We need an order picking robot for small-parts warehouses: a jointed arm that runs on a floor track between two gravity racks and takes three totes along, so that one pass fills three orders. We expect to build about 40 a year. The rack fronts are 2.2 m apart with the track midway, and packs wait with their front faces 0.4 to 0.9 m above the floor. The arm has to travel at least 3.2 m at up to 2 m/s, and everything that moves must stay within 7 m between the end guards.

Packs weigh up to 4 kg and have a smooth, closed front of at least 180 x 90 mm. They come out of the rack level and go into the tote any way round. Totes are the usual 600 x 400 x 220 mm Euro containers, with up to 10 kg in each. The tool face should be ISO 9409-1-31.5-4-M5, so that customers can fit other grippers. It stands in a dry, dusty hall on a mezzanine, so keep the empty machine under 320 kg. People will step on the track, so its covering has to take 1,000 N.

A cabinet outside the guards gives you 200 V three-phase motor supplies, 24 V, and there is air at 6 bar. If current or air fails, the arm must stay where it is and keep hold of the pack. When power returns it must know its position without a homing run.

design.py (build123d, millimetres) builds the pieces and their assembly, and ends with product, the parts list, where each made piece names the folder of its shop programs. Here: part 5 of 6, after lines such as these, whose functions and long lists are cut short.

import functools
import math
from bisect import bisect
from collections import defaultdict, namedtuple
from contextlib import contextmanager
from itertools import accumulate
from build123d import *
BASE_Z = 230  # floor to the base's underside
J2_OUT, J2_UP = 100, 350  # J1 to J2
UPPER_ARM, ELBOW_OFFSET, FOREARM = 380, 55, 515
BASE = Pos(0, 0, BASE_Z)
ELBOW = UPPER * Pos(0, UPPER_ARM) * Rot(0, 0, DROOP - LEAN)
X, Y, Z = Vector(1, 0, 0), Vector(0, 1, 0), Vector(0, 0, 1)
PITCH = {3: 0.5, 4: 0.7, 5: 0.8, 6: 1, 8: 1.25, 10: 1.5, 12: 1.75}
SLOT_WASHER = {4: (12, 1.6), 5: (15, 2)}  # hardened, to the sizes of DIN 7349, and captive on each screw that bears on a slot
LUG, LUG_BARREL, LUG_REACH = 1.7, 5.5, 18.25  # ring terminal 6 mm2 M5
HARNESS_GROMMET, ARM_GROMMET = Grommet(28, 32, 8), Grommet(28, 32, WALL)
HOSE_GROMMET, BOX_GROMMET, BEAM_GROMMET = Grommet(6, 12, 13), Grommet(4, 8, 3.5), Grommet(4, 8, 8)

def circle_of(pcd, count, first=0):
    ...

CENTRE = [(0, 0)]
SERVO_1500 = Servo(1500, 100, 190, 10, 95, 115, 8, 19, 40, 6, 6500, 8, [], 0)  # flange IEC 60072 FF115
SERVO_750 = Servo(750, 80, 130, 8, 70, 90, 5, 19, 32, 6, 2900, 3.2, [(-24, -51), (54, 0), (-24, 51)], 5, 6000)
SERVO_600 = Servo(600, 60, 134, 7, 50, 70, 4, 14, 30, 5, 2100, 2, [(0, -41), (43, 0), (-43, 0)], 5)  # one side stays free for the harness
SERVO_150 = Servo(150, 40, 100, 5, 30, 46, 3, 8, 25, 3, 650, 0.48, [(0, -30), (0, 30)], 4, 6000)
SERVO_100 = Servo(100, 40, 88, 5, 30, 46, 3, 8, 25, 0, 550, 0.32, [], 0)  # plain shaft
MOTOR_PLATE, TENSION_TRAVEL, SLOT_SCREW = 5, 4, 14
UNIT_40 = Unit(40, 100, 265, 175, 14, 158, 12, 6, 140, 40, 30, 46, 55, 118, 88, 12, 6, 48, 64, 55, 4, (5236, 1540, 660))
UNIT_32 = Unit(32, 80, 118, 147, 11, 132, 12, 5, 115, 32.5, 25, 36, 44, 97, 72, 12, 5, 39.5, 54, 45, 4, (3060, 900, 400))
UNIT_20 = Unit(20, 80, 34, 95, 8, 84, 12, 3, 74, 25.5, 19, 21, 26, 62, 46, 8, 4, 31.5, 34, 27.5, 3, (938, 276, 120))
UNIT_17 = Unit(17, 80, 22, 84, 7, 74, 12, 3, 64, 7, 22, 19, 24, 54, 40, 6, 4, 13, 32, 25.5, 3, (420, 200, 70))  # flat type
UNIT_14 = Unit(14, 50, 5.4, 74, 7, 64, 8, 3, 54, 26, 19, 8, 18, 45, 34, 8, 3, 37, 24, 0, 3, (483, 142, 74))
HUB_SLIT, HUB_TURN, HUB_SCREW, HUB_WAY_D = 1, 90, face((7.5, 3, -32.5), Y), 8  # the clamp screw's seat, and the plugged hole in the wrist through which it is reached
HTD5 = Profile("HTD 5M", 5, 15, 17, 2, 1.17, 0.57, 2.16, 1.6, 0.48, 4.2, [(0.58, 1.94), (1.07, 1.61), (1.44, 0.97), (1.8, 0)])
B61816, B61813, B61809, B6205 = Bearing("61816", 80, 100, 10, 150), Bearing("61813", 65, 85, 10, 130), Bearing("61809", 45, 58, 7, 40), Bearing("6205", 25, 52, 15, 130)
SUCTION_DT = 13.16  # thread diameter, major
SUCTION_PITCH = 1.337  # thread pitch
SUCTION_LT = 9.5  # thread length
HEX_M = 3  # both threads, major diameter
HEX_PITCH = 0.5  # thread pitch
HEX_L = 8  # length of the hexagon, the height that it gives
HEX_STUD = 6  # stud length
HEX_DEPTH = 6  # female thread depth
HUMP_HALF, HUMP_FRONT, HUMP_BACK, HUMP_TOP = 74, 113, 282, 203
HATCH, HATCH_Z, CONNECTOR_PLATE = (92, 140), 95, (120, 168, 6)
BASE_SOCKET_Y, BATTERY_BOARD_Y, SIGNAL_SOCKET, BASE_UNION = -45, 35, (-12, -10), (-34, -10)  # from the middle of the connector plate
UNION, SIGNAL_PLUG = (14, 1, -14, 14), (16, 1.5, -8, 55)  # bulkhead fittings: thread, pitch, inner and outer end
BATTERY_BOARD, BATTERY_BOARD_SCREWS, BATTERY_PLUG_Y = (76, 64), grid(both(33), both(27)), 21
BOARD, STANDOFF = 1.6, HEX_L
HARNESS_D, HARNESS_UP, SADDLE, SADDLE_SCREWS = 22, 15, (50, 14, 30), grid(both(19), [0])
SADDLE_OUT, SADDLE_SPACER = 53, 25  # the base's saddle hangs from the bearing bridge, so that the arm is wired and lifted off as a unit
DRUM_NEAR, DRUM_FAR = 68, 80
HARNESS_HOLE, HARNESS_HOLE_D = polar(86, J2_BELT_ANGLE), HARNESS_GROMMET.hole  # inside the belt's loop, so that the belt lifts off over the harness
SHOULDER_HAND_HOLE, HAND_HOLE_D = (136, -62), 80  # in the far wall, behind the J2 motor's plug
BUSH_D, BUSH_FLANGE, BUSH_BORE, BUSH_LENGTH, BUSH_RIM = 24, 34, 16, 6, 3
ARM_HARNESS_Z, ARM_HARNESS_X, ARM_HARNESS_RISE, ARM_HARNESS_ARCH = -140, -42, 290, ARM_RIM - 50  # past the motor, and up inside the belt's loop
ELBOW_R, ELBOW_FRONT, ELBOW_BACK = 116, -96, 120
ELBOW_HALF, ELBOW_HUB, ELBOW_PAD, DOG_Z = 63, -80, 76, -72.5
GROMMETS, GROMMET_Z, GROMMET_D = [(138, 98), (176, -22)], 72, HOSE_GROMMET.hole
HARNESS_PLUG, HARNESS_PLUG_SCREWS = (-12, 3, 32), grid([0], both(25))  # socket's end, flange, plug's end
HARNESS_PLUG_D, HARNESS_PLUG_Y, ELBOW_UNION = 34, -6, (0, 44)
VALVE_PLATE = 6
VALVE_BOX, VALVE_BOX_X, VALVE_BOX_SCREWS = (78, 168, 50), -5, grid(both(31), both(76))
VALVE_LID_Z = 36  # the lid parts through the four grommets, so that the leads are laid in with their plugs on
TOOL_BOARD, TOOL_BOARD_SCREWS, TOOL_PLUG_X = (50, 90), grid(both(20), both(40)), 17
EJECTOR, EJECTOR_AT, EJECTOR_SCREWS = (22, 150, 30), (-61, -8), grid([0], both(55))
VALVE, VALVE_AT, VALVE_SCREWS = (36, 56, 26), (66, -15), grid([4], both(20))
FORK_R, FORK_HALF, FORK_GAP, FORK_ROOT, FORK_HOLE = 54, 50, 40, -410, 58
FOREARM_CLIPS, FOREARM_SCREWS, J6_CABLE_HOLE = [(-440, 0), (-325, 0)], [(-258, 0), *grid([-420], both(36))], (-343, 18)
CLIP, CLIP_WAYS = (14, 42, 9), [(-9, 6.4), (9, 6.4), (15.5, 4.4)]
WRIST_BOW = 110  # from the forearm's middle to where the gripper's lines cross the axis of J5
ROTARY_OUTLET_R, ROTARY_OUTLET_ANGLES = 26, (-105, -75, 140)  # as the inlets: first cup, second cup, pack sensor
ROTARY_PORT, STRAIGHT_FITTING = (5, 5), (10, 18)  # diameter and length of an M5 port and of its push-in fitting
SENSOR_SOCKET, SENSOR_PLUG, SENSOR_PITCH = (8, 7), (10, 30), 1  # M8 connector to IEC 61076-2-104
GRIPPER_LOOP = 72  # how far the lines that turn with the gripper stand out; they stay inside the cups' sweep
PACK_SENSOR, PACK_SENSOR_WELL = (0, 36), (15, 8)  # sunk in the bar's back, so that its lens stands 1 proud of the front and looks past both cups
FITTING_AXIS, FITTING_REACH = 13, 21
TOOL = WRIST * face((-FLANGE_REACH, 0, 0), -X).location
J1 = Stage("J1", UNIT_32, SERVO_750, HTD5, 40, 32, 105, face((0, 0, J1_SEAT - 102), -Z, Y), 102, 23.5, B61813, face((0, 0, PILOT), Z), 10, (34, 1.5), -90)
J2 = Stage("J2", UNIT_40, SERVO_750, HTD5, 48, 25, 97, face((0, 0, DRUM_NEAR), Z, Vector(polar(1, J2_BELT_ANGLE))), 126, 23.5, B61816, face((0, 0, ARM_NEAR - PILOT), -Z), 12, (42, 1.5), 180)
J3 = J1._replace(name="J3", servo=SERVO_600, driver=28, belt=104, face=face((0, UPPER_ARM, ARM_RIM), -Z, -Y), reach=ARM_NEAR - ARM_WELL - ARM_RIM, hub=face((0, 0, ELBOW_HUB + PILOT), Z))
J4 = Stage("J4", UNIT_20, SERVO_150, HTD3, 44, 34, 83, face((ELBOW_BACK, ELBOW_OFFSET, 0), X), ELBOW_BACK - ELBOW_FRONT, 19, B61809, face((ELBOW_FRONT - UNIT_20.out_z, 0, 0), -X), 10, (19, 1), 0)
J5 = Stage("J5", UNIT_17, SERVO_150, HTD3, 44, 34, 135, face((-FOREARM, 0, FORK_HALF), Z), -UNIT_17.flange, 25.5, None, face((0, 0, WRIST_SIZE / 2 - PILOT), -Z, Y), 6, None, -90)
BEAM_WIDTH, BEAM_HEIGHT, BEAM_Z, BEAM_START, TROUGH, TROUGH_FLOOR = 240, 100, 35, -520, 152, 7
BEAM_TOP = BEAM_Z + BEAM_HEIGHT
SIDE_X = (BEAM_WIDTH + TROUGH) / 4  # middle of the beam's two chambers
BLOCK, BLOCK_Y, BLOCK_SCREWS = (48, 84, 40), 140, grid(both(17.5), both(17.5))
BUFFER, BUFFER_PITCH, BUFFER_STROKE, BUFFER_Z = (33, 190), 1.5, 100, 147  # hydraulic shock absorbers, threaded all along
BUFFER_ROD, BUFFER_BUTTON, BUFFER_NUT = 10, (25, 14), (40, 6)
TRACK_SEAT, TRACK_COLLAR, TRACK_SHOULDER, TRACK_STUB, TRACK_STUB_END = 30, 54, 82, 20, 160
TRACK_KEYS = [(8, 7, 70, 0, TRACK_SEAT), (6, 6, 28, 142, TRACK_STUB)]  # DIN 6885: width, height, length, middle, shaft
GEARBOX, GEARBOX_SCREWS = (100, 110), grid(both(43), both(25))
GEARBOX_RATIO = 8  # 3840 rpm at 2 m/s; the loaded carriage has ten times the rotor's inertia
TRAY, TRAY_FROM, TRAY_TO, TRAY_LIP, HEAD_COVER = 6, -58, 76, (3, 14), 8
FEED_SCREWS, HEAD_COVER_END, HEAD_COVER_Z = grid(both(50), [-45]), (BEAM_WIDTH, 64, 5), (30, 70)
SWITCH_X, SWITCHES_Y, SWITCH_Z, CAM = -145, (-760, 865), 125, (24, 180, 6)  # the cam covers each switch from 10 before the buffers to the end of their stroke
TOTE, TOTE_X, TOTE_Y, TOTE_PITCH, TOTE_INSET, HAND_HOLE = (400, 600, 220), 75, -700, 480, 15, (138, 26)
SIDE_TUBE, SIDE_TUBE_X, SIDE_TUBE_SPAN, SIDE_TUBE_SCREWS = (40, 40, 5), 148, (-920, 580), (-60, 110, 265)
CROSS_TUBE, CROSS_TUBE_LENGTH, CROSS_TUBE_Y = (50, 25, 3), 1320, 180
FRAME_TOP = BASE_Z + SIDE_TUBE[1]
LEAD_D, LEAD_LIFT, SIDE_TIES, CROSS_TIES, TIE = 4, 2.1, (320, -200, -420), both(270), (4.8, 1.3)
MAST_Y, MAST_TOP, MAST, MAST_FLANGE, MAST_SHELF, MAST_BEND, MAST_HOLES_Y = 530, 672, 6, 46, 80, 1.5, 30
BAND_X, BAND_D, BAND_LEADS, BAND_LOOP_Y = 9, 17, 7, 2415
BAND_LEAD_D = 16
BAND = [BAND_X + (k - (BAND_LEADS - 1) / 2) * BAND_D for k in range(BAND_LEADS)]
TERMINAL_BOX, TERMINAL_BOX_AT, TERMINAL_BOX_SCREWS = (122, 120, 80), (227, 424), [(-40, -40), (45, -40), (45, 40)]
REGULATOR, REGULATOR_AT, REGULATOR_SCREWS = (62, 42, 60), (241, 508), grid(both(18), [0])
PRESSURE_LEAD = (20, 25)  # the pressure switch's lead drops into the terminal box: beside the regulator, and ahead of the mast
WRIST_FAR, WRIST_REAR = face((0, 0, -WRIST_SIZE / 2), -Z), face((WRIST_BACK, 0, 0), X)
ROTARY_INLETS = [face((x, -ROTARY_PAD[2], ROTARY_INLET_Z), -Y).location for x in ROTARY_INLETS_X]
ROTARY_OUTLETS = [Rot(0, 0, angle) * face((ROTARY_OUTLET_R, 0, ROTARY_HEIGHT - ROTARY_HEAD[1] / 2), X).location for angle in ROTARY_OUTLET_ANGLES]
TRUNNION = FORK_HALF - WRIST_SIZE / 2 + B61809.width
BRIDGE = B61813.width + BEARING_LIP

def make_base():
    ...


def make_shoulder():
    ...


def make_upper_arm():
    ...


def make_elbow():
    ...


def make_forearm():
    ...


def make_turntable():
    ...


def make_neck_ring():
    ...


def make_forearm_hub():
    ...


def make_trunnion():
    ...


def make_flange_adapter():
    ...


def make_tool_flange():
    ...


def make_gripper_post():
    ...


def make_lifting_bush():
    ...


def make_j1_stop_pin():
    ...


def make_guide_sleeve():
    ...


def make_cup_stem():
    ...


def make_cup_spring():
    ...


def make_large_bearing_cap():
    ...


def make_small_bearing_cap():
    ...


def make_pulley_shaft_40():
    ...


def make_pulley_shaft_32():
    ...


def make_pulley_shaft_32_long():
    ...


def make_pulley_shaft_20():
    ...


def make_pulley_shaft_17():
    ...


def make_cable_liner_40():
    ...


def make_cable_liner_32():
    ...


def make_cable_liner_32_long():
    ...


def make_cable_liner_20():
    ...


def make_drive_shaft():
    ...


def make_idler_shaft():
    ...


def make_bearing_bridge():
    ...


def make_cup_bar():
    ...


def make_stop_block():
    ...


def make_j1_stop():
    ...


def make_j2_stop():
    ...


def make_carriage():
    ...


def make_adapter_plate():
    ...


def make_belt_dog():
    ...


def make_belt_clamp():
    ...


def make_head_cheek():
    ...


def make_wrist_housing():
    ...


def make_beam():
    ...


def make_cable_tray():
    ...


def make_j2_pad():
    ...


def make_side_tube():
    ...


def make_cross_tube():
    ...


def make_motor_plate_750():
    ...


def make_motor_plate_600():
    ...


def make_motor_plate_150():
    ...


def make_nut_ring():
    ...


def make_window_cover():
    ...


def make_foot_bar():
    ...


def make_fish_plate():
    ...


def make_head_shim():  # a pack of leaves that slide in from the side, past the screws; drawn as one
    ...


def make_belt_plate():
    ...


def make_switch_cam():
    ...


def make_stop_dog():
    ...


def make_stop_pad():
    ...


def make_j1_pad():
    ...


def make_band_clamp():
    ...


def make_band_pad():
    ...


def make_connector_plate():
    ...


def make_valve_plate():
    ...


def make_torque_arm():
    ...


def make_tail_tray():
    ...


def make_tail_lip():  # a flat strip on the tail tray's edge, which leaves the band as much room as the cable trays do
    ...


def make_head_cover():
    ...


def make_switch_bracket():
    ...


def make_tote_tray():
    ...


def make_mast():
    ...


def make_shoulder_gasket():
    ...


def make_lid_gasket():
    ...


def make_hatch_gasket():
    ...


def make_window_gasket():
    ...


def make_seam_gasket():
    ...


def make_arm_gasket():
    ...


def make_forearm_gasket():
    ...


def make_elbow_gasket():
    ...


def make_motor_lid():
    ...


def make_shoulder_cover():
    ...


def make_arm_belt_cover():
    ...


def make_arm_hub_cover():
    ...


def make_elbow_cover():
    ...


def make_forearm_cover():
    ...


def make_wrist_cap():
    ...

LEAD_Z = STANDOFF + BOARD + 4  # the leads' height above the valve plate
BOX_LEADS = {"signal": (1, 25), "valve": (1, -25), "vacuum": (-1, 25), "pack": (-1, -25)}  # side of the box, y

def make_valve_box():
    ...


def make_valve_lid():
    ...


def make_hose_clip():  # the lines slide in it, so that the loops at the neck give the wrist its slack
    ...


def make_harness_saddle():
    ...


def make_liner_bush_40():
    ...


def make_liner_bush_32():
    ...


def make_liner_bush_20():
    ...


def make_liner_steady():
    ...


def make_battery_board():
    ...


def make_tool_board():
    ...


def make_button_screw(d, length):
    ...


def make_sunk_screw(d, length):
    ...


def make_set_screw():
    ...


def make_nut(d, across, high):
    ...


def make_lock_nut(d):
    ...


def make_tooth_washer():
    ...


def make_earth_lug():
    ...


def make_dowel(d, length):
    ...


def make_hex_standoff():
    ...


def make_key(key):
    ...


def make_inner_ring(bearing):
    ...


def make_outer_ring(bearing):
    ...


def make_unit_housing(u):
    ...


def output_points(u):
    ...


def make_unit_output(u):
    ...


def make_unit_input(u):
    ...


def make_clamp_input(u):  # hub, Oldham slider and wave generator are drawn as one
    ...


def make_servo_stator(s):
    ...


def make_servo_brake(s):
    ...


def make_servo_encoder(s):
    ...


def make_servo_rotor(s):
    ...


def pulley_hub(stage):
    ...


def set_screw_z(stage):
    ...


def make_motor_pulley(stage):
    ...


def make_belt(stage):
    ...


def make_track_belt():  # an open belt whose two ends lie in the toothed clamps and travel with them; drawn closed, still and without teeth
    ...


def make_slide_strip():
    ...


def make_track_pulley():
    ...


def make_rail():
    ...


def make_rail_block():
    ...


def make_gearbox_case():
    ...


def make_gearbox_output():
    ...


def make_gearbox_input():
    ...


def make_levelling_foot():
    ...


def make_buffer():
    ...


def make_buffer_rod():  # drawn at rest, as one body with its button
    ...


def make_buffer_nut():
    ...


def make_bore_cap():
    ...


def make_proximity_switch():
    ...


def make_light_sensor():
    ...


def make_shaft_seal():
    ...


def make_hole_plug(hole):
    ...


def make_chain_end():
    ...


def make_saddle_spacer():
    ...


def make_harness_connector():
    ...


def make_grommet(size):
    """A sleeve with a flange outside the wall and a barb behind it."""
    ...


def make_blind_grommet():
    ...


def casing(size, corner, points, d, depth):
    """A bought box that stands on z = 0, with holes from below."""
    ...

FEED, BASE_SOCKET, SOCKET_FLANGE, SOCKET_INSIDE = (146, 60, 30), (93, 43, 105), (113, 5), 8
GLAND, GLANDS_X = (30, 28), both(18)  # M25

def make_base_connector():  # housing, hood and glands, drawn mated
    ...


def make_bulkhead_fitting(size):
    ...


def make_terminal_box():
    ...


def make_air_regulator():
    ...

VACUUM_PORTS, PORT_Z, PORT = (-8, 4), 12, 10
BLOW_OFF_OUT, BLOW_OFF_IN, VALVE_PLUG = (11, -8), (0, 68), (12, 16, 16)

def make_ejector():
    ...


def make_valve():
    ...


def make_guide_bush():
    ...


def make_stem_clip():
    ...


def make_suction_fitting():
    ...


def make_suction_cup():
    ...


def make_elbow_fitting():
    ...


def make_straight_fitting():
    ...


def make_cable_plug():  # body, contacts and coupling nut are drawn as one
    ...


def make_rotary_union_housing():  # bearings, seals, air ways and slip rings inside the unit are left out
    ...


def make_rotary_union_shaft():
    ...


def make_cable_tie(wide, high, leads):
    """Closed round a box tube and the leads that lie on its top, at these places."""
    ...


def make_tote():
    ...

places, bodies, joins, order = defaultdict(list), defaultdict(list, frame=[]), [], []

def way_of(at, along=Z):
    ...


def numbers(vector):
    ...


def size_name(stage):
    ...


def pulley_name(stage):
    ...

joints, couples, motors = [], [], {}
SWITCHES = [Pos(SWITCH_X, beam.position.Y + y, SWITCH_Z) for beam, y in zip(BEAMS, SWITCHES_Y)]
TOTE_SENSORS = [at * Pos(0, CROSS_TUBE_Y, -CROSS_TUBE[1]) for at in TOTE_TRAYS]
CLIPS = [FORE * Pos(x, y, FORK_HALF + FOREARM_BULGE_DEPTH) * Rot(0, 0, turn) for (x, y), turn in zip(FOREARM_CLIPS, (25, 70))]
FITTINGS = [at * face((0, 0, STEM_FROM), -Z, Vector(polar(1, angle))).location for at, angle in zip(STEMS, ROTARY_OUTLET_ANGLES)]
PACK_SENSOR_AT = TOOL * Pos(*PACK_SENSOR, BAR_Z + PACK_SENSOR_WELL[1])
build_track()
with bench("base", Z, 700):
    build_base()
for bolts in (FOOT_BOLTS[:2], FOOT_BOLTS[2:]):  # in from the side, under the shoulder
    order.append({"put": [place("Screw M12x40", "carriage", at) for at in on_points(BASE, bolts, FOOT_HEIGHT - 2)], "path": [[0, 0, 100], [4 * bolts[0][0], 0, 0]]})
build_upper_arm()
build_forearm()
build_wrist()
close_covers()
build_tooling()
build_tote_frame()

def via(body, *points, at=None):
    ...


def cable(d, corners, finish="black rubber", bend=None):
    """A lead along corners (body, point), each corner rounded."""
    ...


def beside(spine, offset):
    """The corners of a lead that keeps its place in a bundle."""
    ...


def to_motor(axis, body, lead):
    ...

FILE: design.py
def arm_harness():
    """Each motor's loom is twelve thin-walled cores, greased and laced in a braided sleeve, since a jacketed cable would not bear the twist."""
    plate_y, socket_z, fitting_z = HUMP_BACK + CONNECTOR_PLATE[2], HATCH_Z + BASE_SOCKET_Y, HATCH_Z + BASE_UNION[1]
    socket_y, floor_z = plate_y - SOCKET_INSIDE, J1.face.origin.Z - BRIDGE - SADDLE_SPACER - HARNESS_UP
    to_shoulder = via("carriage", (0, socket_y, socket_z), (0, 258, socket_z), (0, 216, floor_z), (0, 0, floor_z), at=BASE) + via("shoulder", (J2_OUT, -120, 0))
    to_arm = via("shoulder", (62, -98, 0), (*HARNESS_HOLE, 0), (*HARNESS_HOLE, DRUM_NEAR + 51), (0, 0, DRUM_NEAR + 51)) + via("upper arm", (0, 0, ARM_HARNESS_Z))
    past_motor = [(x, y, ARM_HARNESS_Z) for x, y in ((0, 118), (ARM_HARNESS_X, 165), (ARM_HARNESS_X, 250), (0, ARM_HARNESS_RISE))]
    to_elbow = via("upper arm", *past_motor, (0, ARM_HARNESS_RISE, ARM_HARNESS_ARCH), (0, UPPER_ARM, ARM_HARNESS_ARCH)) + via("elbow", (0, 0, 0), (ELBOW_BACK + HARNESS_PLUG[0], HARNESS_PLUG_Y, 0))
    plug_x = ELBOW_BACK + HARNESS_PLUG[2]
    spine = to_shoulder + to_arm + to_elbow
    j3, signal, j4, j6, j5, air = [beside(spine, Vector(x, 0, z)) for x, z in circle_of(14.4, 6, 30)]
    cap_end = WRIST_FAR.origin.Z - TRUNNION
    j1_plug = motors["J1"].plug
    board_y = HUMP_BACK - STANDOFF - BOARD - 4
    (signal_x, signal_y), (air_x, air_y) = GROMMETS

    def from_plate(spot, size, straight):
        return via("carriage", (-spot[0], plate_y + size[2], fitting_z), (-spot[0], plate_y + size[2] - straight, fitting_z), at=BASE)

    def through_j4(z):
        return via("elbow", (plug_x, HARNESS_PLUG_Y + 4, z), (180, HARNESS_PLUG_Y + 4, z), (180, ELBOW_OFFSET, z), (ELBOW_BACK, ELBOW_OFFSET, z)) + via("forearm", (-170, 0, z))

    return [
        cable(7, via("carriage", (j1_plug.X, socket_y, socket_z), (j1_plug.X, 246, socket_z), at=BASE) + to_motor("J1", "carriage", 246 - j1_plug.Y), "orange rubber"),
        cable(3, via("carriage", (-18, socket_y, socket_z + 10), (-18, board_y, socket_z + 10), (0, board_y, 96), (0, board_y, HATCH_Z + BATTERY_BOARD_Y - BATTERY_PLUG_Y), at=BASE), "red rubber"),
        cable(7, to_shoulder + to_motor("J2", "shoulder", 40), "orange rubber"),
        cable(7, j3[:len(to_shoulder + to_arm)] + via("upper arm", (40, 70, ARM_HARNESS_Z)) + to_motor("J3", "upper arm", 50), "orange rubber"),
        cable(6, j4[:-2] + [("elbow", j4[-2][1] + way_of(ELBOW) * 34)] + to_motor("J4", "elbow", 30), "orange rubber", 22),
        cable(6, j5, "orange rubber", 22), cable(5, j6, "orange rubber"),
        cable(6, from_plate(BASE_UNION, UNION, 22) + air[2:-1] + via("elbow", (70, *ELBOW_UNION), (ELBOW_BACK + UNION[2], *ELBOW_UNION)), "#2f6fb5 plastic"),
        cable(LEAD_D, from_plate(SIGNAL_SOCKET, SIGNAL_PLUG, 12) + signal[2:]),
        cable(6, through_j4(3.2) + via("forearm", (-290, -15, 3.2)) + to_motor("J5", "forearm", 18), "orange rubber", 22),
        cable(5, through_j4(-3.2) + via("forearm", (*J6_CABLE_HOLE, -3.2), (*J6_CABLE_HOLE, -74), (-460, 16, -74), (-FOREARM, 0, -74))
              + via("wrist", (0, 0, cap_end + 8), (0, 0, -27), (45, 0, -27)) + to_motor("J6", "wrist", 19), "orange rubber"),
        cable(6, via("elbow", (ELBOW_BACK + UNION[3], *ELBOW_UNION), (145, *ELBOW_UNION), (air_x, air_y, 40), (air_x, air_y, 98), (120, VALVE_AT[1] - 10, VALVE_DECK_Z + PORT_Z),
                     (VALVE_AT[0] + VALVE[0] / 2 + PORT, VALVE_AT[1] - 10, VALVE_DECK_Z + PORT_Z)), "#2f6fb5 plastic"),
        cable(LEAD_D, via("elbow", (plug_x, HARNESS_PLUG_Y, 10), (168, HARNESS_PLUG_Y, 10), (168, 50, 48), (signal_x, signal_y, 45), (signal_x, signal_y, 94), (200, 85, 90), (205, 22, 90),
                          (130, BOX_LEADS["signal"][1], 90), (85, BOX_LEADS["signal"][1], VALVE_DECK_Z + VALVE_LID_Z)) + from_board("signal")[::-1]),
    ]


VALVE_DECK_Z = ELBOW_PAD + VALVE_PLATE


def from_board(name):
    side, y = BOX_LEADS[name]
    return via("elbow", *[(VALVE_BOX_X + side * TOOL_PLUG_X, y, VALVE_DECK_Z + z) for z in (LEAD_Z, VALVE_LID_Z)])


def tool_lines():
    port_z, top_z, arch_z = VALVE_DECK_Z + PORT_Z, VALVE_DECK_Z + VALVE_LID_Z, VALVE_DECK_Z + 60
    (ex, ey), (vx, vy), ejector_top = EJECTOR_AT, VALVE_AT, EJECTOR_AT[1] + EJECTOR[1] / 2
    blow_out, blow_in = (vx + BLOW_OFF_OUT[0], vy + BLOW_OFF_OUT[1]), (ex + BLOW_OFF_IN[0], ey + BLOW_OFF_IN[1])

    def in_clip(clip, way):
        y, d = CLIP_WAYS[way]
        return via("forearm", (45, y, d / 2), (-45, y, d / 2), at=CLIPS[clip])

    def over_wrist(lead, inlet, length):
        """From the front clip each line runs free, in a bow that is the slack for J5, and ends on the rotary union's housing."""
        mouth = TOOL * inlet * Pos(0, 0, length)
        lead["through"].append(["wrist", numbers(mouth.position), numbers(way_of(mouth, -Z))])
        return lead

    def gripper_loop(outlet, length, body, end):
        """Out of the rotary union's shaft, and back beside itself to end."""
        out = way_of(TOOL * outlet)
        corner = end + out * (GRIPPER_LOOP - (end - TOOL.position).dot(out))
        return via("flange", (0, 0, length), (0, 0, GRIPPER_LOOP - ROTARY_OUTLET_R), at=TOOL * outlet) + [(body, corner), (body, end)]

    sensor_in, sensor_out = ROTARY_INLETS[2], ROTARY_OUTLETS[2]
    behind_sensor = (TOOL * Pos(*PACK_SENSOR, sensor_out.position.Z)).position
    lines = [
        cable(8, via("elbow", (vx + 6, vy + VALVE[1] / 2 + PORT, port_z + 8), (vx + 6, 80, port_z + 8), (0, 125, 95), (ex, 145, port_z), (ex, ejector_top + PORT, port_z))),
        cable(6, via("elbow", (*blow_out, VALVE_DECK_Z + VALVE[2] + PORT), (*blow_out, arch_z), (122, 5, arch_z), (92, 54, arch_z), (25, 94, arch_z), (-30, 94, arch_z),
                     (*blow_in, arch_z), (*blow_in, VALVE_DECK_Z + EJECTOR[2] + PORT))),
        cable(4, from_board("valve") + via("elbow", (vx - VALVE[0] / 2 + 2, BOX_LEADS["valve"][1], top_z))),
        cable(4, from_board("vacuum") + via("elbow", (ex - 10, BOX_LEADS["vacuum"][1], top_z), (ex - 32, 100, VALVE_DECK_Z + 25), (ex, 100, VALVE_DECK_Z + 25), (ex, ejector_top + 16, VALVE_DECK_Z + 25))),
        over_wrist(cable(4, from_board("pack") + via("elbow", (-95, BOX_LEADS["pack"][1], top_z), (-190, -25, 106)) + via("forearm", (-290, -105, 96), (-345, -85, 86)) + in_clip(1, 2)[::-1]
                         + via("forearm", (-295, 80, 60), (-250, 80, 30), (-262, 62, -15), (-345, 62, 40)) + in_clip(0, 2) + via("forearm", (-FOREARM, 4, WRIST_BOW)), "#3d8fb8 plastic"), sensor_in, SENSOR_PLUG[1]),
        cable(4, gripper_loop(sensor_out, SENSOR_PLUG[1], "flange", behind_sensor) + via("flange", (0, 0, -22), at=PACK_SENSOR_AT), "#3d8fb8 plastic"),
    ]
    for k, (y, inlet, outlet, fitting, finish) in enumerate(zip(VACUUM_PORTS, ROTARY_INLETS, ROTARY_OUTLETS, FITTINGS, ("black rubber", "#1f3f86 plastic"))):
        apart = 12 * k
        hose = cable(6, via("elbow", (ex - EJECTOR[0] / 2 - PORT, ey + y, port_z), (-125, ey + y, port_z), (-215, -52 + apart, 88))
                     + via("forearm", (-285 + apart, -112 + apart, 84), (-222 + apart, -10, 84), (-196 + apart, 72, 66), (-235, 72 + apart / 2, -10), (-345, 56 + apart, 88))
                     + in_clip(0, k) + via("forearm", (-FOREARM, -16 + apart, WRIST_BOW)), finish, 26)
        mouth = (fitting * Pos(FITTING_REACH, 0, FITTING_AXIS)).position
        lines += [over_wrist(hose, inlet, STRAIGHT_FITTING[1]), cable(6, gripper_loop(outlet, STRAIGHT_FITTING[1], f"cup {k + 1}", mouth), finish, 20)]
    return lines


def track_cables():
    """The band, and what leaves the terminal box."""
    # The band is a self-supporting flat cable of seven pods: support chain, earth, power and brakes, encoders, signals, air, support chain.
    # Its loop rolls along at half the carriage's speed, and at full stroke still starts on the tail tray; it is drawn at rest
    low, high, drop_y = BEAM_TOP + TRAY + BAND_LEAD_D / 2, MAST_TOP + BAND_LEAD_D / 2, MAST_Y - 50
    radius, feed_y = (high - low) / 2, BEAM_START + FEED_SCREWS[0][1]
    plate_y, socket_z, fitting_z = HUMP_BACK + CONNECTOR_PLATE[2], BASE_Z + HATCH_Z + BASE_SOCKET_Y, BASE_Z + HATCH_Z + BASE_UNION[1]
    (box_x, box_z), (air_x, air_z) = TERMINAL_BOX_AT, REGULATOR_AT
    box_under, earth_z = box_z - TERMINAL_BOX[1] / 2, MAST_TOP - 150
    ends = [[(BAND[1], drop_y, earth_z)], *[[(pod, drop_y, box_z), (x, drop_y, socket_z), (x, plate_y + BASE_SOCKET[2] + GLAND[1], socket_z)] for pod, x in zip(BAND[2:], GLANDS_X)],
            [(BAND[4], drop_y, box_z), (box_x - TERMINAL_BOX[0] / 2, drop_y, box_z)], [(BAND[5], drop_y, air_z), (air_x - REGULATOR[0] / 2, drop_y, air_z)]]
    leads = []
    for x, end in zip(BAND, [None, *ends, None]):  # the chains end in their bolted links
        lead = cable(BAND_LEAD_D, via("carriage", (x, MAST_Y + MAST_SHELF + 20, high), *([(x, drop_y, high), *end] if end else [(x, MAST_Y + MAST_SHELF, high)])), "#9ea5a5 rubber")
        lead["through"][:0] = [["frame", [x, feed_y + FEED[1] / 2, low], [0, 1, 0]], ["frame", [x, BAND_LOOP_Y, low], [0, 1, 0]],
                               ["frame", [x, BAND_LOOP_Y + radius, low + radius], [0, 0, 1]], ["frame", [x, BAND_LOOP_Y, high], [0, -1, 0]]]
        leads.append(lead)
    leads.append(cable(6, via("carriage", (box_x - 30, drop_y, box_under), (box_x - 30, drop_y, fitting_z), (110, 390, fitting_z), (-SIGNAL_SOCKET[0], 390, fitting_z), (-SIGNAL_SOCKET[0], plate_y + SIGNAL_PLUG[3], fitting_z))))
    leads.append(cable(6, via("carriage", (air_x - 22, MAST_Y - REGULATOR[2], air_z), (air_x - 22, 425, air_z), (air_x - 22, 360, fitting_z), (-BASE_UNION[0], 360, fitting_z),
                              (-BASE_UNION[0], plate_y + UNION[3], fitting_z)), "#dfe3e0 plastic"))
    air_side, switch_y = air_x - REGULATOR[0] / 2, MAST_Y - PRESSURE_LEAD[1]
    drop_x = air_side - PRESSURE_LEAD[0]
    leads.append(cable(LEAD_D, via("carriage", (air_side, switch_y, air_z), (drop_x, switch_y, air_z), (drop_x, switch_y, box_z + TERMINAL_BOX[1] / 2))))
    lying, beside_tube = FRAME_TOP + LEAD_LIFT, TOTE_Y + CROSS_TUBE_Y + CROSS_TUBE[0] / 2 + LEAD_LIFT
    for sensor, lane in zip(TOTE_SENSORS, (0, -5, 5)):
        (sx, sy, sz), x, y = sensor.position, SIDE_TUBE_X + lane, beside_tube + max(-lane, 0)
        off = sx + math.copysign(36, x - sx)
        leads.append(cable(LEAD_D, via("carriage", (box_x + 2 * lane, drop_y, box_under), (box_x + 2 * lane, drop_y, 320), (x, 360, lying), (x, y, lying), (off, y, lying), (off, y, sz - 40), (sx, sy, sz - 40), (sx, sy, sz - 22))))
    feed_z, feed_back, (_, plug_y, plug_z) = BEAM_TOP + TRAY + 15, feed_y - FEED[1] / 2, motors["track"].plug
    leads.append(cable(10, via("frame", (40, feed_back, feed_z), (40, feed_back - 80, feed_z), (480, feed_back - 80, feed_z), (480, plug_y, plug_z - 40))
                       + to_motor("track", "frame", 40), "orange rubber"))
    (_, enter, lead_z), (_, leave, _) = [at.position for at in places["Beam grommet"]]
    in_beam = [(SWITCH_X, enter, lead_z), (-SIDE_X, enter, lead_z), (-SIDE_X, leave, lead_z), (SWITCH_X, leave, lead_z)]
    for k, switch in enumerate(SWITCHES):
        (x, y, z), run_z = switch.position, lead_z + 8 - 8 * k
        leads.append(cable(LEAD_D, via("frame", (-40 + 8 * k, feed_back, feed_z), (-40 + 8 * k, feed_back - 60 - 8 * k, feed_z), (x, feed_back - 60 - 8 * k, run_z), *in_beam * k, (x, y, run_z), (x, y, z - 14))))
    beam, base, mast = [(at * Pos(LUG_REACH, 0, LUG_BARREL / 2)).position for at in places["Earth lug"]]
    earths = [via("frame", (-24, feed_back, feed_z), (-24, feed_back - 76, feed_z), (beam.X, feed_back - 76, beam.Z), beam),
              via("carriage", (BAND[1], drop_y, earth_z), (BAND[1], drop_y, base.Z), (-60, base.Y, base.Z), base),
              via("carriage", (box_x - TERMINAL_BOX[0] / 2, mast.Y, mast.Z), mast)]
    return leads + [cable(LEAD_D, corners, "#9db52c plastic") for corners in earths]


# ================================================================ parts list
WHITE = "#e9e9e1 paint"


def made(material, finish, *names):
    return {name: {"folder": name.lower().replace(" ", "_"), "material": material, "finish": finish} for name in names}


def threads(points, d, start, end, male=False, pitch=0):
    return [{"male": male, "d": d, "pitch": pitch or PITCH[d], "from": [x, y, start], "to": [x, y, end]} for x, y in points]


def bought(name, material, finish, grams, screwed=None, **more):
    return {"bought": name, "material": material, "finish": finish, "grams": grams, **({"threads": screwed} if screwed else {}), **more}


def cross_thread(inside, outside, z):
    return [{"male": False, "d": 4, "pitch": PITCH[4], "from": [0, inside, z], "to": [0, outside, z]}]


def clamp_thread():
    x, _, z = HUB_SCREW.origin
    return [{"male": False, "d": 3, "pitch": PITCH[3], "from": [x, -HUB_SLIT / 2, z], "to": [x, -9, z]}]


def port_threads(ports):
    air = (ROTARY_PORT[0], -ROTARY_PORT[1], PITCH[ROTARY_PORT[0]])
    return [{"male": end > 0, "d": d, "pitch": pitch, "from": numbers(at.position), "to": numbers((at * Pos(0, 0, end)).position)}
            for at, (d, end, pitch) in zip(ports, (air, air, (*SENSOR_SOCKET, SENSOR_PITCH)))]


def parts_list():
    pieces = {
        **made("aluminium A356", WHITE, "Base", "Shoulder", "Upper arm", "Elbow", "Forearm"),  # the foundry heat treats them to T6 before they are milled
        **made("aluminium 6061-T6", WHITE, "Neck ring", "Forearm hub", "Wrist housing"),
        **made("aluminium 6061-T6", "aluminium", "Turntable", "Bearing bridge", "Large bearing cap", "Small bearing cap", "Gripper post", "Cup bar", "Guide sleeve", "Carriage", "Adapter plate", "Belt dog", "Belt clamp", "Head cheek"),
        **made("aluminium 7075-T6", "aluminium", "Trunnion", "Stop block", "J2 stop", *[f"Pulley shaft {size_name(stage)}" for stage in (J1, J2, J3, J4, J5)]),
        **made("aluminium 6063-T6", "aluminium", "Beam", "Cable tray", "Side tube", "Cross tube", *[f"Cable liner {size_name(stage)}" for stage in (J1, J2, J3, J4)]),
        **made("aluminium 5052-H32", "aluminium", "Band clamp", "Tail tray", "Tail lip", "Head cover", "Tote tray", "Connector plate", "Valve plate"),
        **made("aluminium 5052-H32", "#93a897 paint", "Mast"),
        **made("aluminium 5052-H32", WHITE, "Window cover"),
        **made("steel C45", "blackened steel", "Drive shaft", "Idler shaft", "Flange adapter", "Lifting bush"),
        **made("stainless steel 303", "stainless steel", "Tool flange", "Cup stem"),
        **made("mild steel S235", "zinc steel", "Foot bar", "Fish plate", "Head shim", "Belt plate", "Switch cam", "Switch bracket", "Nut ring", "Torque arm", *[f"Motor plate {watts}" for watts in (750, 600, 150)]),
        **made("structural steel S355", "zinc steel", "Stop dog", "J1 stop pin"),
        **made("alloy steel 42CrMo4", "blackened steel", "J1 stop"),
        **made("PA12", WHITE, "Motor lid", "Shoulder cover", "Arm belt cover", "Arm hub cover", "Elbow cover", "Forearm cover", "Wrist cap", "Valve box", "Valve lid"),
        **made("PA12", "dark grey plastic", "Hose clip", "Harness saddle", "Liner steady", *[f"Liner bush {size}" for size in (40, 32, 20)]),
        **made("rubber NBR", "black rubber", "Stop pad", "J1 pad", "J2 pad"),  # 90 Shore A
        **made("rubber EPDM", "black rubber", "Band pad"),  # 40 Shore A
        **made("foam", "dark grey rubber", "Lid gasket", "Hatch gasket", "Window gasket", "Seam gasket", "Shoulder gasket", "Arm gasket", "Elbow gasket", "Forearm gasket"),
        **made("stainless steel 304", "stainless steel", "Cup spring"),
        **made("FR4", "green plastic", "Battery board", "Tool board"),
    }
    for name in places:
        kind, _, size = name.rpartition(" ")
        if kind in ("Screw", "Button screw", "Sunk screw", "Dowel", "Lock nut"):
            pieces[name] = {"bought": {"Screw": "ISO4762", "Button screw": "ISO7380", "Sunk screw": "ISO10642", "Dowel": "ISO2338", "Lock nut": "ISO7040"}[kind] + " " + size}
    for d, (washer, thick) in SLOT_WASHER.items():
        name = f"socket cap screw M{d} x {SLOT_SCREW}, 10.9, with captive hardened washer {washer} x {thick}"
        pieces[f"Washer screw M{d}x{SLOT_SCREW}"] = bought(name, "steel", "blackened steel", {4: 3.5, 5: 6.3}[d], threads(CENTRE, d, 0, thick - SLOT_SCREW, True))
    for u in (UNIT_40, UNIT_32, UNIT_20, UNIT_17, UNIT_14):
        way_in = "sealed Oldham clamp hub of bore 8, no input bearing" if u is UNIT_14 else "hollow shaft"
        name = f"{'flat ' * (u is UNIT_17)}strain wave reducer with {way_in}, crossed roller bearing and raised output pilot with pin hole, size {u.size}, ratio {u.ratio}, {u.torque} N m"
        pieces[f"Strain wave {u.size} housing"] = bought(name, "alloy steel", "blackened steel", u.grams[0])
        pieces[f"Strain wave {u.size} output"] = bought(name, "bearing steel", "bright steel", u.grams[1], threads(output_points(u), u.out_screw, u.out_z, u.out_z - 2 * u.out_screw - 1))
        pieces[f"Strain wave {u.size} input"] = bought(name, "alloy steel", "bright steel", u.grams[2], clamp_thread() if u is UNIT_14 else threads(circle_of(u.in_pcd, 6, 30), u.in_screw, -u.in_z, 5 - u.in_z))
    for s in (SERVO_1500, SERVO_750, SERVO_600, SERVO_150, SERVO_100):
        name = f"AC servo motor 200 V {s.watts} W 3000 rpm ({s.top_rpm} at most), frame {s.frame}, with 24 V spring brake of {s.brake} N m and 17 bit absolute encoder"
        for part, finish, share in (("stator", "black paint", 0.55), ("rotor", "bright steel", 0.2), ("brake", "grey steel", 0.2), ("encoder", "dark grey plastic", 0.05)):
            pieces[f"Servo {s.watts} W {part}"] = bought(name, "steel", finish, round(share * s.grams))
    for b in (B61816, B61813, B61809, B6205):
        for ring, share in (("inner", 0.45), ("outer", 0.55)):
            pieces[f"Bearing {b.name} {ring} ring"] = bought(f"deep groove ball bearing {b.name} {'2RS' if b is B6205 else '2Z'} C3, {b.bore} x {b.od} x {b.width}", "bearing steel", "bright steel", round(share * b.grams))
    for stage in (J1, J2, J3, J4, J5):
        form, s = stage.profile, stage.servo
        pieces[f"Belt {stage.belt} teeth"] = bought(f"timing belt {form.name}, {form.width} wide, endless, {stage.belt * form.pitch} long", "rubber", "black rubber", round(stage.belt * form.pitch * form.width / 300), flexible=True)
        pieces[pulley_name(stage)] = bought(f"timing pulley {form.name}, {stage.driver} teeth, {form.width} mm belt, bore {s.shaft}, keyway", "aluminium 6061", "aluminium", 75 if form is HTD5 else 40, cross_thread(s.shaft / 2, pulley_hub(stage) / 2, set_screw_z(stage)))
    guide, gearbox = "profile rail and carriage 25, standard, 4316 long, 26.5 kN", f"planetary gearbox 90, {GEARBOX_RATIO} to 1, 80 N m, keyed hollow output, clamp hub input"
    cup, absorber = "vacuum suction cup 80 mm, flat, nitrile, G1/4 male, 170 N", "hydraulic shock absorber M33 x 1.5, self-compensating, stroke 100, 400 J"
    rotary = "rotary union with slip ring for flange ISO 9409-1-31.5-4-M5, two air ways M5, vacuum to 6 bar, four rings 24 V 1 A on M8 plugs, 120 rpm, drag 0.8 N m"
    return pieces | {
        "Set screw": {"bought": "ISO4026 M4x8"}, "Foot nut": {"bought": "ISO4032 M12"}, "Sensor nut": {"bought": "ISO4035 M8x1"}, "Stem clip": {"bought": "DIN6799 8"},
        "Standoff": bought("male-female hexagon standoff M3 x 8 + 6, 5.5 across flats, brass", "brass", "brass", 1.78, threads(CENTRE, HEX_M, -1.5 * HEX_PITCH, -HEX_STUD, True) + threads(CENTRE, HEX_M, HEX_L, HEX_L - HEX_DEPTH)),
        "Pulley key": bought("parallel key DIN 6885 A 8 x 7 x 70", "steel C45", "bright steel", 30),
        "Gearbox key": bought("parallel key DIN 6885 A 6 x 6 x 28", "steel C45", "bright steel", 8),
        "Rail": bought(guide, "bearing steel", "ground steel", 13800),
        "Rail block": bought(guide, "bearing steel", "ground steel", 510, threads(BLOCK_SCREWS, 6, BLOCK[2], BLOCK[2] - 8)),
        "Track belt": bought("timing belt AT10, 100 wide, polyurethane with steel cords and nylon fabric on its back, open, 9120 long", "rubber", "dark grey rubber", 5270, flexible=True),
        "Slide strip": bought("self-adhesive slide strip 30 x 1.5, PE-UHMW, antistatic, 4310 long", "PE-UHMW", "black plastic", 180),
        "Track pulley": bought("timing pulley AT10, 25 teeth, 100 mm belt, bore 30, keyway", "aluminium 6061", "aluminium", 1150, cross_thread(TRACK_SEAT / 2, TRACK_SEAT / 2 + 8, 59)),
        "Gearbox case": bought(gearbox, "steel", "grey steel", 2400, threads(circle_of(SERVO_1500.pcd, 4, 45), 8, GEARBOX[1], GEARBOX[1] - 16)),
        "Gearbox output": bought(gearbox, "steel", "bright steel", 600),
        "Gearbox input": bought(gearbox, "steel", "bright steel", 300),
        "Levelling foot": bought("levelling foot 70 with anchor lug, swivelling stud M12 x 44", "steel", "zinc steel", 290, threads(CENTRE, 12, 16, 60, True)),
        "Buffer": bought(absorber, "steel", "blackened steel", 750, threads(CENTRE, BUFFER[0], 0, -BUFFER[1], True, BUFFER_PITCH)),
        "Buffer rod": bought(absorber, "steel", "bright steel", 130),
        "Buffer nut": bought("slotted locking ring M33 x 1.5", "steel", "blackened steel", 18, threads(CENTRE, BUFFER[0], 0, BUFFER_NUT[1], pitch=BUFFER_PITCH)),
        "Saddle spacer": bought("aluminium spacer 4.3 x 8 x 25", "aluminium", "aluminium", 2.4),
        "Bore cap": bought("rubber-covered end cap 52 x 7", "rubber NBR", "black rubber", 20),
        "Earth lug": bought("bare ring terminal 6 mm2, M5", "copper, tinned", "tin", 2.2),
        "Tooth washer": bought("serrated lock washer DIN 6798 A 5.3", "spring steel", "zinc steel", 0.3),
        "Side tie": bought("cable tie 4.8 x 250, nylon, 220 N", "pa66", "black plastic", 1.8, flexible=True),
        "Cross tie": bought("cable tie 4.8 x 200, nylon, 220 N", "pa66", "black plastic", 1.5, flexible=True),
        "Harness connector": bought("circular connector, shell size 20, flanged socket and keyed plug, 32 crimp contacts, 300 V 5 A", "aluminium", "chrome", 85),
        "Air union": bought("push-in bulkhead union M14 x 1, 6 mm tube, 10 bar", "brass", "nickel", 22, threads(CENTRE, UNION[0], 0, UNION[2], True, UNION[1])),
        "Signal connector": bought("M12 panel socket with M16 x 1.5 thread and keyed plug, 8 poles, 30 V 2 A", "brass", "nickel", 45, threads(CENTRE, SIGNAL_PLUG[0], 0, SIGNAL_PLUG[2], True, SIGNAL_PLUG[1])),
        "Blind grommet": bought("rubber blind grommet for a 20 mm hole", "rubber", "black rubber", 3),
        "Proximity switch": bought("inductive proximity switch M12, 4 mm range, normally closed, 24 V 10 mA", "brass", "chrome", 45, threads(CENTRE, 12, 0, -14, True, 1)),
        "Light sensor": bought("diffuse light sensor M8, 24 V 15 mA", "stainless steel", "stainless steel", 12, threads(CENTRE, 8, 0, 7, True, 1)),
        "Shaft seal": bought("shaft seal DIN 3760 70 x 85 x 8", "rubber NBR", "black rubber", 25),
        "Hole plug": bought("rubber blanking plug for a 58 mm hole", "rubber", "light grey rubber", 10),
        "Hand hole plug": bought("rubber blanking plug for an 80 mm hole", "rubber", "light grey rubber", 17),
        "Ear plug": bought("rubber blanking plug for a 16 mm hole", "rubber", "light grey rubber", 1.5),
        "Wrist plug": bought("rubber blanking plug for an 8 mm hole", "rubber", "light grey rubber", 0.6),
        "Harness grommet": bought("rubber sleeve grommet 28 x 32 x 8", "rubber", "black rubber", 4),
        "Arm grommet": bought("rubber sleeve grommet 28 x 32 x 5", "rubber", "black rubber", 3),
        "Chain end": bought("end link of the flat cable's support chain, 16 x 19 x 64, for two M6", "steel", "zinc steel", 135),
        "Hose grommet": bought("rubber sleeve grommet 6 x 12 x 13", "rubber", "black rubber", 2),
        "Box grommet": bought("rubber sleeve grommet 4 x 8 x 3.5", "rubber", "black rubber", 1),
        "Beam grommet": bought("rubber sleeve grommet 4 x 8 x 8", "rubber", "black rubber", 1),
        "Feed connector": bought("end box of the flat cable, with its strain relief and keyed sockets for the cabinet's cables, 500 V 16 A", "aluminium", "grey paint", 450, threads([(x, 0) for x, _ in FEED_SCREWS], 4, 0, 9)),
        "Base connector": bought("heavy-duty connector 16 B, bulkhead housing and keyed hood with two M25 glands, 72 crimp contacts and earth, 250 V 10 A", "aluminium", "grey paint", 520),
        "Terminal box": bought("terminal box 122 x 120 x 80 with 24 V sensor terminals and earth terminal", "PC", WHITE, 520, threads(TERMINAL_BOX_SCREWS, 5, 0, 10)),
        "Air regulator": bought("air regulator 10 bar with 24 V pressure switch", "aluminium", WHITE, 260, threads(REGULATOR_SCREWS, 5, 0, 10)),
        # Without current the suction stays on; without air the non-return valves keep the vacuum. Only the blow-off lets a pack go.
        "Ejector": bought("twin vacuum ejector 6 bar, a nozzle and a non-return valve for each cup, blow-off inlet, silencer and 24 V vacuum switch", "PBT", "#e9e9e1 plastic", 150),
        "Valve": bought("solenoid valve 2 x 3/2, suction open and blow-off closed at rest, 24 V 2 x 2 W, 8 bar, push-in ports", "aluminium", "#5f93a8 paint", 130),
        "Guide bush": bought("flanged plain bush 10 x 12 x 9, flange 18, plastic", "filled pa6 with solid lubricant", "dark grey plastic", 1),
        "Suction fitting": bought(cup, "brass", "nickel", 25.2, threads(CENTRE, SUCTION_DT, 0, SUCTION_LT, True, SUCTION_PITCH)),  # sealed and locked with thread sealant
        "Suction cup": bought(cup, "nitrile rubber", "black rubber", 27.98, flexible=True),
        "Elbow fitting": bought("push-in elbow M5, 6 mm tube, swivelling, 10 bar", "brass", "black plastic", 6, threads(CENTRE, 5, 0, -4, True)),  # its swivel and collar are drawn fixed
        "Straight fitting": bought("push-in fitting M5, straight, 6 mm tube, vacuum to 10 bar", "brass", "nickel", 5, threads(CENTRE, 5, 0, -4, True)),
        "Cable plug": bought("M8 cable connector, straight, keyed, 4 poles, 30 V 3 A", "brass", "black plastic", 7, threads(CENTRE, SENSOR_SOCKET[0], 0, SENSOR_SOCKET[1] + 2 * SENSOR_PITCH, pitch=SENSOR_PITCH)),
        "Rotary union housing": bought(rotary, "aluminium", "dark grey paint", 200, port_threads(ROTARY_INLETS)),
        "Rotary union shaft": bought(rotary, "aluminium", "aluminium", 250, port_threads(ROTARY_OUTLETS)),
        "Tote": bought("Euro container 600 x 400 x 220 with hand holes", "PP", "#9fb0b5 plastic", 2100, prop=True),
    }


def drive(axis, rated, peak, speed):
    return {"joint": axis, "by": motors[axis].by, "rated": rated, "peak": peak, "speed": speed, "brake": True}


def copies(name, shape):
    return [at * shape for at in places[name]]


if __name__ == "__main__":
    assembly = Compound(children=[
        *copies("Beam", make_beam()),  # Beam
        *copies("Fish plate", make_fish_plate()),  # Fish plate
        *copies("Foot bar", make_foot_bar()),  # Foot bar
        *copies("Levelling foot", make_levelling_foot()),  # Levelling foot
        *copies("Foot nut", make_nut(12, 18, 10.8)),  # Foot nut
        *copies("Rail", make_rail()),  # Rail
        *copies("Rail block", make_rail_block()),  # Rail block
        *copies("Beam grommet", make_grommet(BEAM_GROMMET)),  # Beam grommet
        *copies("Tooth washer", make_tooth_washer()),  # Tooth washer
        *copies("Earth lug", make_earth_lug()),  # Earth lug
        *copies("Drive shaft", make_drive_shaft()),  # Drive shaft
        *copies("Pulley key", make_key(TRACK_KEYS[0])),  # Pulley key
        *copies("Track pulley", make_track_pulley()),  # Track pulley
        *copies("Set screw", make_set_screw()),  # Set screw

        *copies("Head cheek", make_head_cheek()),  # Head cheek
        *copies("Bearing 6205 inner ring", make_inner_ring(B6205)),  # Bearing 6205 inner ring
        *copies("Bearing 6205 outer ring", make_outer_ring(B6205)),  # Bearing 6205 outer ring
        *copies("Bore cap", make_bore_cap()),  # Bore cap
        *copies("Buffer", make_buffer()),  # Buffer
        *copies("Buffer rod", make_buffer_rod()),  # Buffer rod
        *copies("Buffer nut", make_buffer_nut()),  # Buffer nut
        *copies("Head shim", make_head_shim()),  # Head shim
        *copies("Idler shaft", make_idler_shaft()),  # Idler shaft
        *copies("Track belt", make_track_belt()),  # Track belt
        *copies("Slide strip", make_slide_strip()),  # Slide strip
        *copies("Belt clamp", make_belt_clamp()),  # Belt clamp
        *copies("Belt plate", make_belt_plate()),  # Belt plate
        *copies("Belt dog", make_belt_dog()),  # Belt dog
        *copies("Cable tray", make_cable_tray()),  # Cable tray
        *copies("Tail tray", make_tail_tray()),  # Tail tray
        *copies("Tail lip", make_tail_lip()),  # Tail lip
        *copies("Switch bracket", make_switch_bracket()),  # Switch bracket
        *copies("Proximity switch", make_proximity_switch()),  # Proximity switch
        *copies("Carriage", make_carriage()),  # Carriage
        *copies("Dowel 8x18", make_dowel(8, 18)),  # Dowel 8x18
        *copies("Adapter plate", make_adapter_plate()),  # Adapter plate
        *copies("Switch cam", make_switch_cam()),  # Switch cam
        *copies("Harness saddle", make_harness_saddle()),  # Harness saddle
        *copies("Side tube", make_side_tube()),  # Side tube
        *copies("Gearbox key", make_key(TRACK_KEYS[1])),  # Gearbox key
        *copies("Gearbox case", make_gearbox_case()),  # Gearbox case
        *copies("Gearbox output", make_gearbox_output()),  # Gearbox output
        *copies("Gearbox input", make_gearbox_input()),  # Gearbox input
        *copies("Servo 1500 W stator", make_servo_stator(SERVO_1500)),  # Servo 1500 W stator
        *copies("Servo 1500 W brake", make_servo_brake(SERVO_1500)),  # Servo 1500 W brake
        *copies("Servo 1500 W encoder", make_servo_encoder(SERVO_1500)),  # Servo 1500 W encoder
        *copies("Servo 1500 W rotor", make_servo_rotor(SERVO_1500)),  # Servo 1500 W rotor
        *copies("Head cover", make_head_cover()),  # Head cover
        *copies("Feed connector", casing(FEED, 4, [(x, 0) for x, _ in FEED_SCREWS], 4, 9)),  # Feed connector
        *copies("Base", make_base()),  # Base
        *copies("Strain wave 32 housing", make_unit_housing(UNIT_32)),  # Strain wave 32 housing
        *copies("Strain wave 32 output", make_unit_output(UNIT_32)),  # Strain wave 32 output
        *copies("Strain wave 32 input", make_unit_input(UNIT_32)),  # Strain wave 32 input
        *copies("Dowel 3x8", make_dowel(3, 8)),  # Dowel 3x8
        *copies("Pulley shaft 32", make_pulley_shaft_32()),  # Pulley shaft 32
        *copies("Bearing bridge", make_bearing_bridge()),  # Bearing bridge
        *copies("Bearing 61813 inner ring", make_inner_ring(B61813)),  # Bearing 61813 inner ring
        *copies("Bearing 61813 outer ring", make_outer_ring(B61813)),  # Bearing 61813 outer ring
        *copies("Motor plate 750", make_motor_plate_750()),  # Motor plate 750
        *copies("Servo 750 W stator", make_servo_stator(SERVO_750)),  # Servo 750 W stator
        *copies("Servo 750 W brake", make_servo_brake(SERVO_750)),  # Servo 750 W brake
        *copies("Servo 750 W encoder", make_servo_encoder(SERVO_750)),  # Servo 750 W encoder
        *copies("Servo 750 W rotor", make_servo_rotor(SERVO_750)),  # Servo 750 W rotor
        *copies("Motor pulley 750", make_motor_pulley(J1)),  # Motor pulley 750
        *copies("Belt 105 teeth", make_belt(J1)),  # Belt 105 teeth
        *copies("Nut ring", make_nut_ring()),  # Nut ring
        *copies("J1 stop", make_j1_stop()),  # J1 stop
        *copies("J1 pad", make_j1_pad()),  # J1 pad
        *copies("J1 stop pin", make_j1_stop_pin()),  # J1 stop pin
        *copies("Saddle spacer", make_saddle_spacer()),  # Saddle spacer
        *copies("Lid gasket", make_lid_gasket()),  # Lid gasket
        *copies("Motor lid", make_motor_lid()),  # Motor lid
        *copies("Turntable", make_turntable()),  # Turntable
        *copies("Cable liner 32", make_cable_liner_32()),  # Cable liner 32
        *copies("Liner bush 32", make_liner_bush_32()),  # Liner bush 32
        *copies("Shoulder", make_shoulder()),  # Shoulder
        *copies("Lifting bush", make_lifting_bush()),  # Lifting bush
        *copies("Ear plug", make_hole_plug(BUSH_BORE)),  # Ear plug
        *copies("J2 stop", make_j2_stop()),  # J2 stop
        *copies("J2 pad", make_j2_pad()),  # J2 pad
        *copies("Strain wave 40 housing", make_unit_housing(UNIT_40)),  # Strain wave 40 housing
        *copies("Strain wave 40 output", make_unit_output(UNIT_40)),  # Strain wave 40 output
        *copies("Strain wave 40 input", make_unit_input(UNIT_40)),  # Strain wave 40 input
        *copies("Pulley shaft 40", make_pulley_shaft_40()),  # Pulley shaft 40
        *copies("Large bearing cap", make_large_bearing_cap()),  # Large bearing cap
        *copies("Bearing 61816 inner ring", make_inner_ring(B61816)),  # Bearing 61816 inner ring
        *copies("Bearing 61816 outer ring", make_outer_ring(B61816)),  # Bearing 61816 outer ring
        *copies("Motor pulley 750 small", make_motor_pulley(J2)),  # Motor pulley 750 small
        *copies("Belt 97 teeth", make_belt(J2)),  # Belt 97 teeth
        *copies("Upper arm", make_upper_arm()),  # Upper arm
        *copies("Stop block", make_stop_block()),  # Stop block
        *copies("Stop pad", make_stop_pad()),  # Stop pad
        *copies("Cable liner 40", make_cable_liner_40()),  # Cable liner 40
        *copies("Liner bush 40", make_liner_bush_40()),  # Liner bush 40
        *copies("Motor plate 600", make_motor_plate_600()),  # Motor plate 600
        *copies("Servo 600 W stator", make_servo_stator(SERVO_600)),  # Servo 600 W stator
        *copies("Servo 600 W brake", make_servo_brake(SERVO_600)),  # Servo 600 W brake
        *copies("Servo 600 W encoder", make_servo_encoder(SERVO_600)),  # Servo 600 W encoder
        *copies("Servo 600 W rotor", make_servo_rotor(SERVO_600)),  # Servo 600 W rotor
        *copies("Motor pulley 600", make_motor_pulley(J3)),  # Motor pulley 600
        *copies("Pulley shaft 32 long", make_pulley_shaft_32_long()),  # Pulley shaft 32 long
        *copies("Belt 104 teeth", make_belt(J3)),  # Belt 104 teeth
        *copies("Cable liner 32 long", make_cable_liner_32_long()),  # Cable liner 32 long
        *copies("Elbow", make_elbow()),  # Elbow
        *copies("Stop dog", make_stop_dog()),  # Stop dog
        *copies("Strain wave 20 housing", make_unit_housing(UNIT_20)),  # Strain wave 20 housing
        *copies("Strain wave 20 output", make_unit_output(UNIT_20)),  # Strain wave 20 output
        *copies("Strain wave 20 input", make_unit_input(UNIT_20)),  # Strain wave 20 input
        *copies("Pulley shaft 20", make_pulley_shaft_20()),  # Pulley shaft 20
        *copies("Small bearing cap", make_small_bearing_cap()),  # Small bearing cap
        *copies("Bearing 61809 inner ring", make_inner_ring(B61809)),  # Bearing 61809 inner ring
        *copies("Bearing 61809 outer ring", make_outer_ring(B61809)),  # Bearing 61809 outer ring
        *copies("Motor plate 150", make_motor_plate_150()),  # Motor plate 150
        *copies("Servo 150 W stator", make_servo_stator(SERVO_150)),  # Servo 150 W stator
        *copies("Servo 150 W brake", make_servo_brake(SERVO_150)),  # Servo 150 W brake
        *copies("Servo 150 W encoder", make_servo_encoder(SERVO_150)),  # Servo 150 W encoder
        *copies("Servo 150 W rotor", make_servo_rotor(SERVO_150)),  # Servo 150 W rotor
        *copies("Servo 100 W stator", make_servo_stator(SERVO_100)),  # Servo 100 W stator
        *copies("Servo 100 W brake", make_servo_brake(SERVO_100)),  # Servo 100 W brake
        *copies("Servo 100 W encoder", make_servo_encoder(SERVO_100)),  # Servo 100 W encoder
        *copies("Servo 100 W rotor", make_servo_rotor(SERVO_100)),  # Servo 100 W rotor
        *copies("Motor pulley 150", make_motor_pulley(J4)),  # Motor pulley 150
        *copies("Belt 83 teeth", make_belt(J4)),  # Belt 83 teeth
        *copies("Neck ring", make_neck_ring()),  # Neck ring
        *copies("Shaft seal", make_shaft_seal()),  # Shaft seal
        *copies("Forearm", make_forearm()),  # Forearm
        *copies("Forearm hub", make_forearm_hub()),  # Forearm hub
        *copies("Cable liner 20", make_cable_liner_20()),  # Cable liner 20
        *copies("Liner bush 20", make_liner_bush_20()),  # Liner bush 20
        *copies("Liner steady", make_liner_steady()),  # Liner steady
        *copies("Hole plug", make_hole_plug(FORK_HOLE)),  # Hole plug
        *copies("Hand hole plug", make_hole_plug(HAND_HOLE_D)),  # Hand hole plug
        *copies("Wrist housing", make_wrist_housing()),  # Wrist housing
        *copies("Strain wave 17 housing", make_unit_housing(UNIT_17)),  # Strain wave 17 housing
        *copies("Strain wave 17 output", make_unit_output(UNIT_17)),  # Strain wave 17 output
        *copies("Strain wave 17 input", make_unit_input(UNIT_17)),  # Strain wave 17 input
        *copies("Pulley shaft 17", make_pulley_shaft_17()),  # Pulley shaft 17
        *copies("Belt 135 teeth", make_belt(J5)),  # Belt 135 teeth
        *copies("Trunnion", make_trunnion()),  # Trunnion
        *copies("Strain wave 14 housing", make_unit_housing(UNIT_14)),  # Strain wave 14 housing
        *copies("Strain wave 14 output", make_unit_output(UNIT_14)),  # Strain wave 14 output
        *copies("Strain wave 14 input", make_clamp_input(UNIT_14)),  # Strain wave 14 input
        *copies("Wrist plug", make_hole_plug(HUB_WAY_D)),  # Wrist plug
        *copies("Wrist cap", make_wrist_cap()),  # Wrist cap
        *copies("Flange adapter", make_flange_adapter()),  # Flange adapter
        *copies("Tool flange", make_tool_flange()),  # Tool flange
        *copies("Harness grommet", make_grommet(HARNESS_GROMMET)),  # Harness grommet
        *copies("Arm grommet", make_grommet(ARM_GROMMET)),  # Arm grommet
        *copies("Harness connector", make_harness_connector()),  # Harness connector
        *copies("Air union", make_bulkhead_fitting(UNION)),  # Air union
        *copies("Signal connector", make_bulkhead_fitting(SIGNAL_PLUG)),  # Signal connector
        *copies("Blind grommet", make_blind_grommet()),  # Blind grommet
        *copies("Hatch gasket", make_hatch_gasket()),  # Hatch gasket
        *copies("Window gasket", make_window_gasket()),  # Window gasket
        *copies("Window cover", make_window_cover()),  # Window cover
        *copies("Connector plate", make_connector_plate()),  # Connector plate
        *copies("Base connector", make_base_connector()),  # Base connector
        *copies("Standoff", make_hex_standoff()),  # Standoff
        *copies("Battery board", make_battery_board()),  # Battery board
        *copies("Shoulder gasket", make_shoulder_gasket()),  # Shoulder gasket
        *copies("Shoulder cover", make_shoulder_cover()),  # Shoulder cover
        *copies("Arm gasket", make_arm_gasket()),  # Arm gasket
        *copies("Arm belt cover", make_arm_belt_cover()),  # Arm belt cover
        *copies("Seam gasket", make_seam_gasket()),  # Seam gasket
        *copies("Arm hub cover", make_arm_hub_cover()),  # Arm hub cover
        *copies("Elbow gasket", make_elbow_gasket()),  # Elbow gasket
        *copies("Elbow cover", make_elbow_cover()),  # Elbow cover
        *copies("Hose grommet", make_grommet(HOSE_GROMMET)),  # Hose grommet
        *copies("Forearm gasket", make_forearm_gasket()),  # Forearm gasket
        *copies("Forearm cover", make_forearm_cover()),  # Forearm cover
        *copies("Hose clip", make_hose_clip()),  # Hose clip
        *copies("Valve plate", make_valve_plate()),  # Valve plate
        *copies("Tool board", make_tool_board()),  # Tool board
        *copies("Valve box", make_valve_box()),  # Valve box
        *copies("Valve lid", make_valve_lid()),  # Valve lid
        *copies("Box grommet", make_grommet(BOX_GROMMET)),  # Box grommet
        *copies("Ejector", make_ejector()),  # Ejector
        *copies("Valve", make_valve()),  # Valve
        *copies("Rotary union shaft", make_rotary_union_shaft()),  # Rotary union shaft
        *copies("Rotary union housing", make_rotary_union_housing()),  # Rotary union housing
        *copies("Straight fitting", make_straight_fitting()),  # Straight fitting
        *copies("Cable plug", make_cable_plug()),  # Cable plug
        *copies("Torque arm", make_torque_arm()),  # Torque arm
        *copies("Gripper post", make_gripper_post()),  # Gripper post
        *copies("Dowel 5x12", make_dowel(5, 12)),  # Dowel 5x12
        *copies("Cup bar", make_cup_bar()),  # Cup bar
        *copies("Guide sleeve", make_guide_sleeve()),  # Guide sleeve
        *copies("Guide bush", make_guide_bush()),  # Guide bush
        *copies("Light sensor", make_light_sensor()),  # Light sensor
        *copies("Cup spring", make_cup_spring()),  # Cup spring
        *copies("Cup stem", make_cup_stem()),  # Cup stem
        *copies("Stem clip", make_stem_clip()),  # Stem clip
        *copies("Suction fitting", make_suction_fitting()),  # Suction fitting
        *copies("Suction cup", make_suction_cup()),  # Suction cup
        *copies("Elbow fitting", make_elbow_fitting()),  # Elbow fitting
        *copies("Cross tube", make_cross_tube()),  # Cross tube
        *copies("Mast", make_mast()),  # Mast
        *copies("Lock nut M6", make_lock_nut(6)),  # Lock nut M6
        *copies("Band clamp", make_band_clamp()),  # Band clamp
        *copies("Band pad", make_band_pad()),  # Band pad
        *copies("Chain end", make_chain_end()),  # Chain end
        *copies("Terminal box", make_terminal_box()),  # Terminal box
        *copies("Air regulator", make_air_regulator()),  # Air regulator
        *copies("Tote tray", make_tote_tray()),  # Tote tray
        *copies("Lock nut M5", make_lock_nut(5)),  # Lock nut M5
        *copies("Sensor nut", make_nut(8, 13, 4)),  # Sensor nut
        *copies("Side tie", make_cable_tie(*SIDE_TUBE[:2], (5, -5))),  # Side tie
        *copies("Cross tie", make_cable_tie(CROSS_TUBE[1], CROSS_TUBE[0], [LEAD_LIFT - CROSS_TUBE[1] / 2 + 0.1])),  # Cross tie
        *copies("Tote", make_tote()),  # Tote
        *copies("Button screw M4x10", make_button_screw(4, 10)),  # Button screw M4x10
        *copies("Button screw M4x12", make_button_screw(4, 12)),  # Button screw M4x12
        *copies("Button screw M4x16", make_button_screw(4, 16)),  # Button screw M4x16
        *copies("Button screw M5x12", make_button_screw(5, 12)),  # Button screw M5x12
        *copies("Button screw M5x16", make_button_screw(5, 16)),  # Button screw M5x16
        *copies("Button screw M5x25", make_button_screw(5, 25)),  # Button screw M5x25
        *copies("Button screw M6x20", make_button_screw(6, 20)),  # Button screw M6x20
        *copies("Sunk screw M5x16", make_sunk_screw(5, 16)),  # Sunk screw M5x16
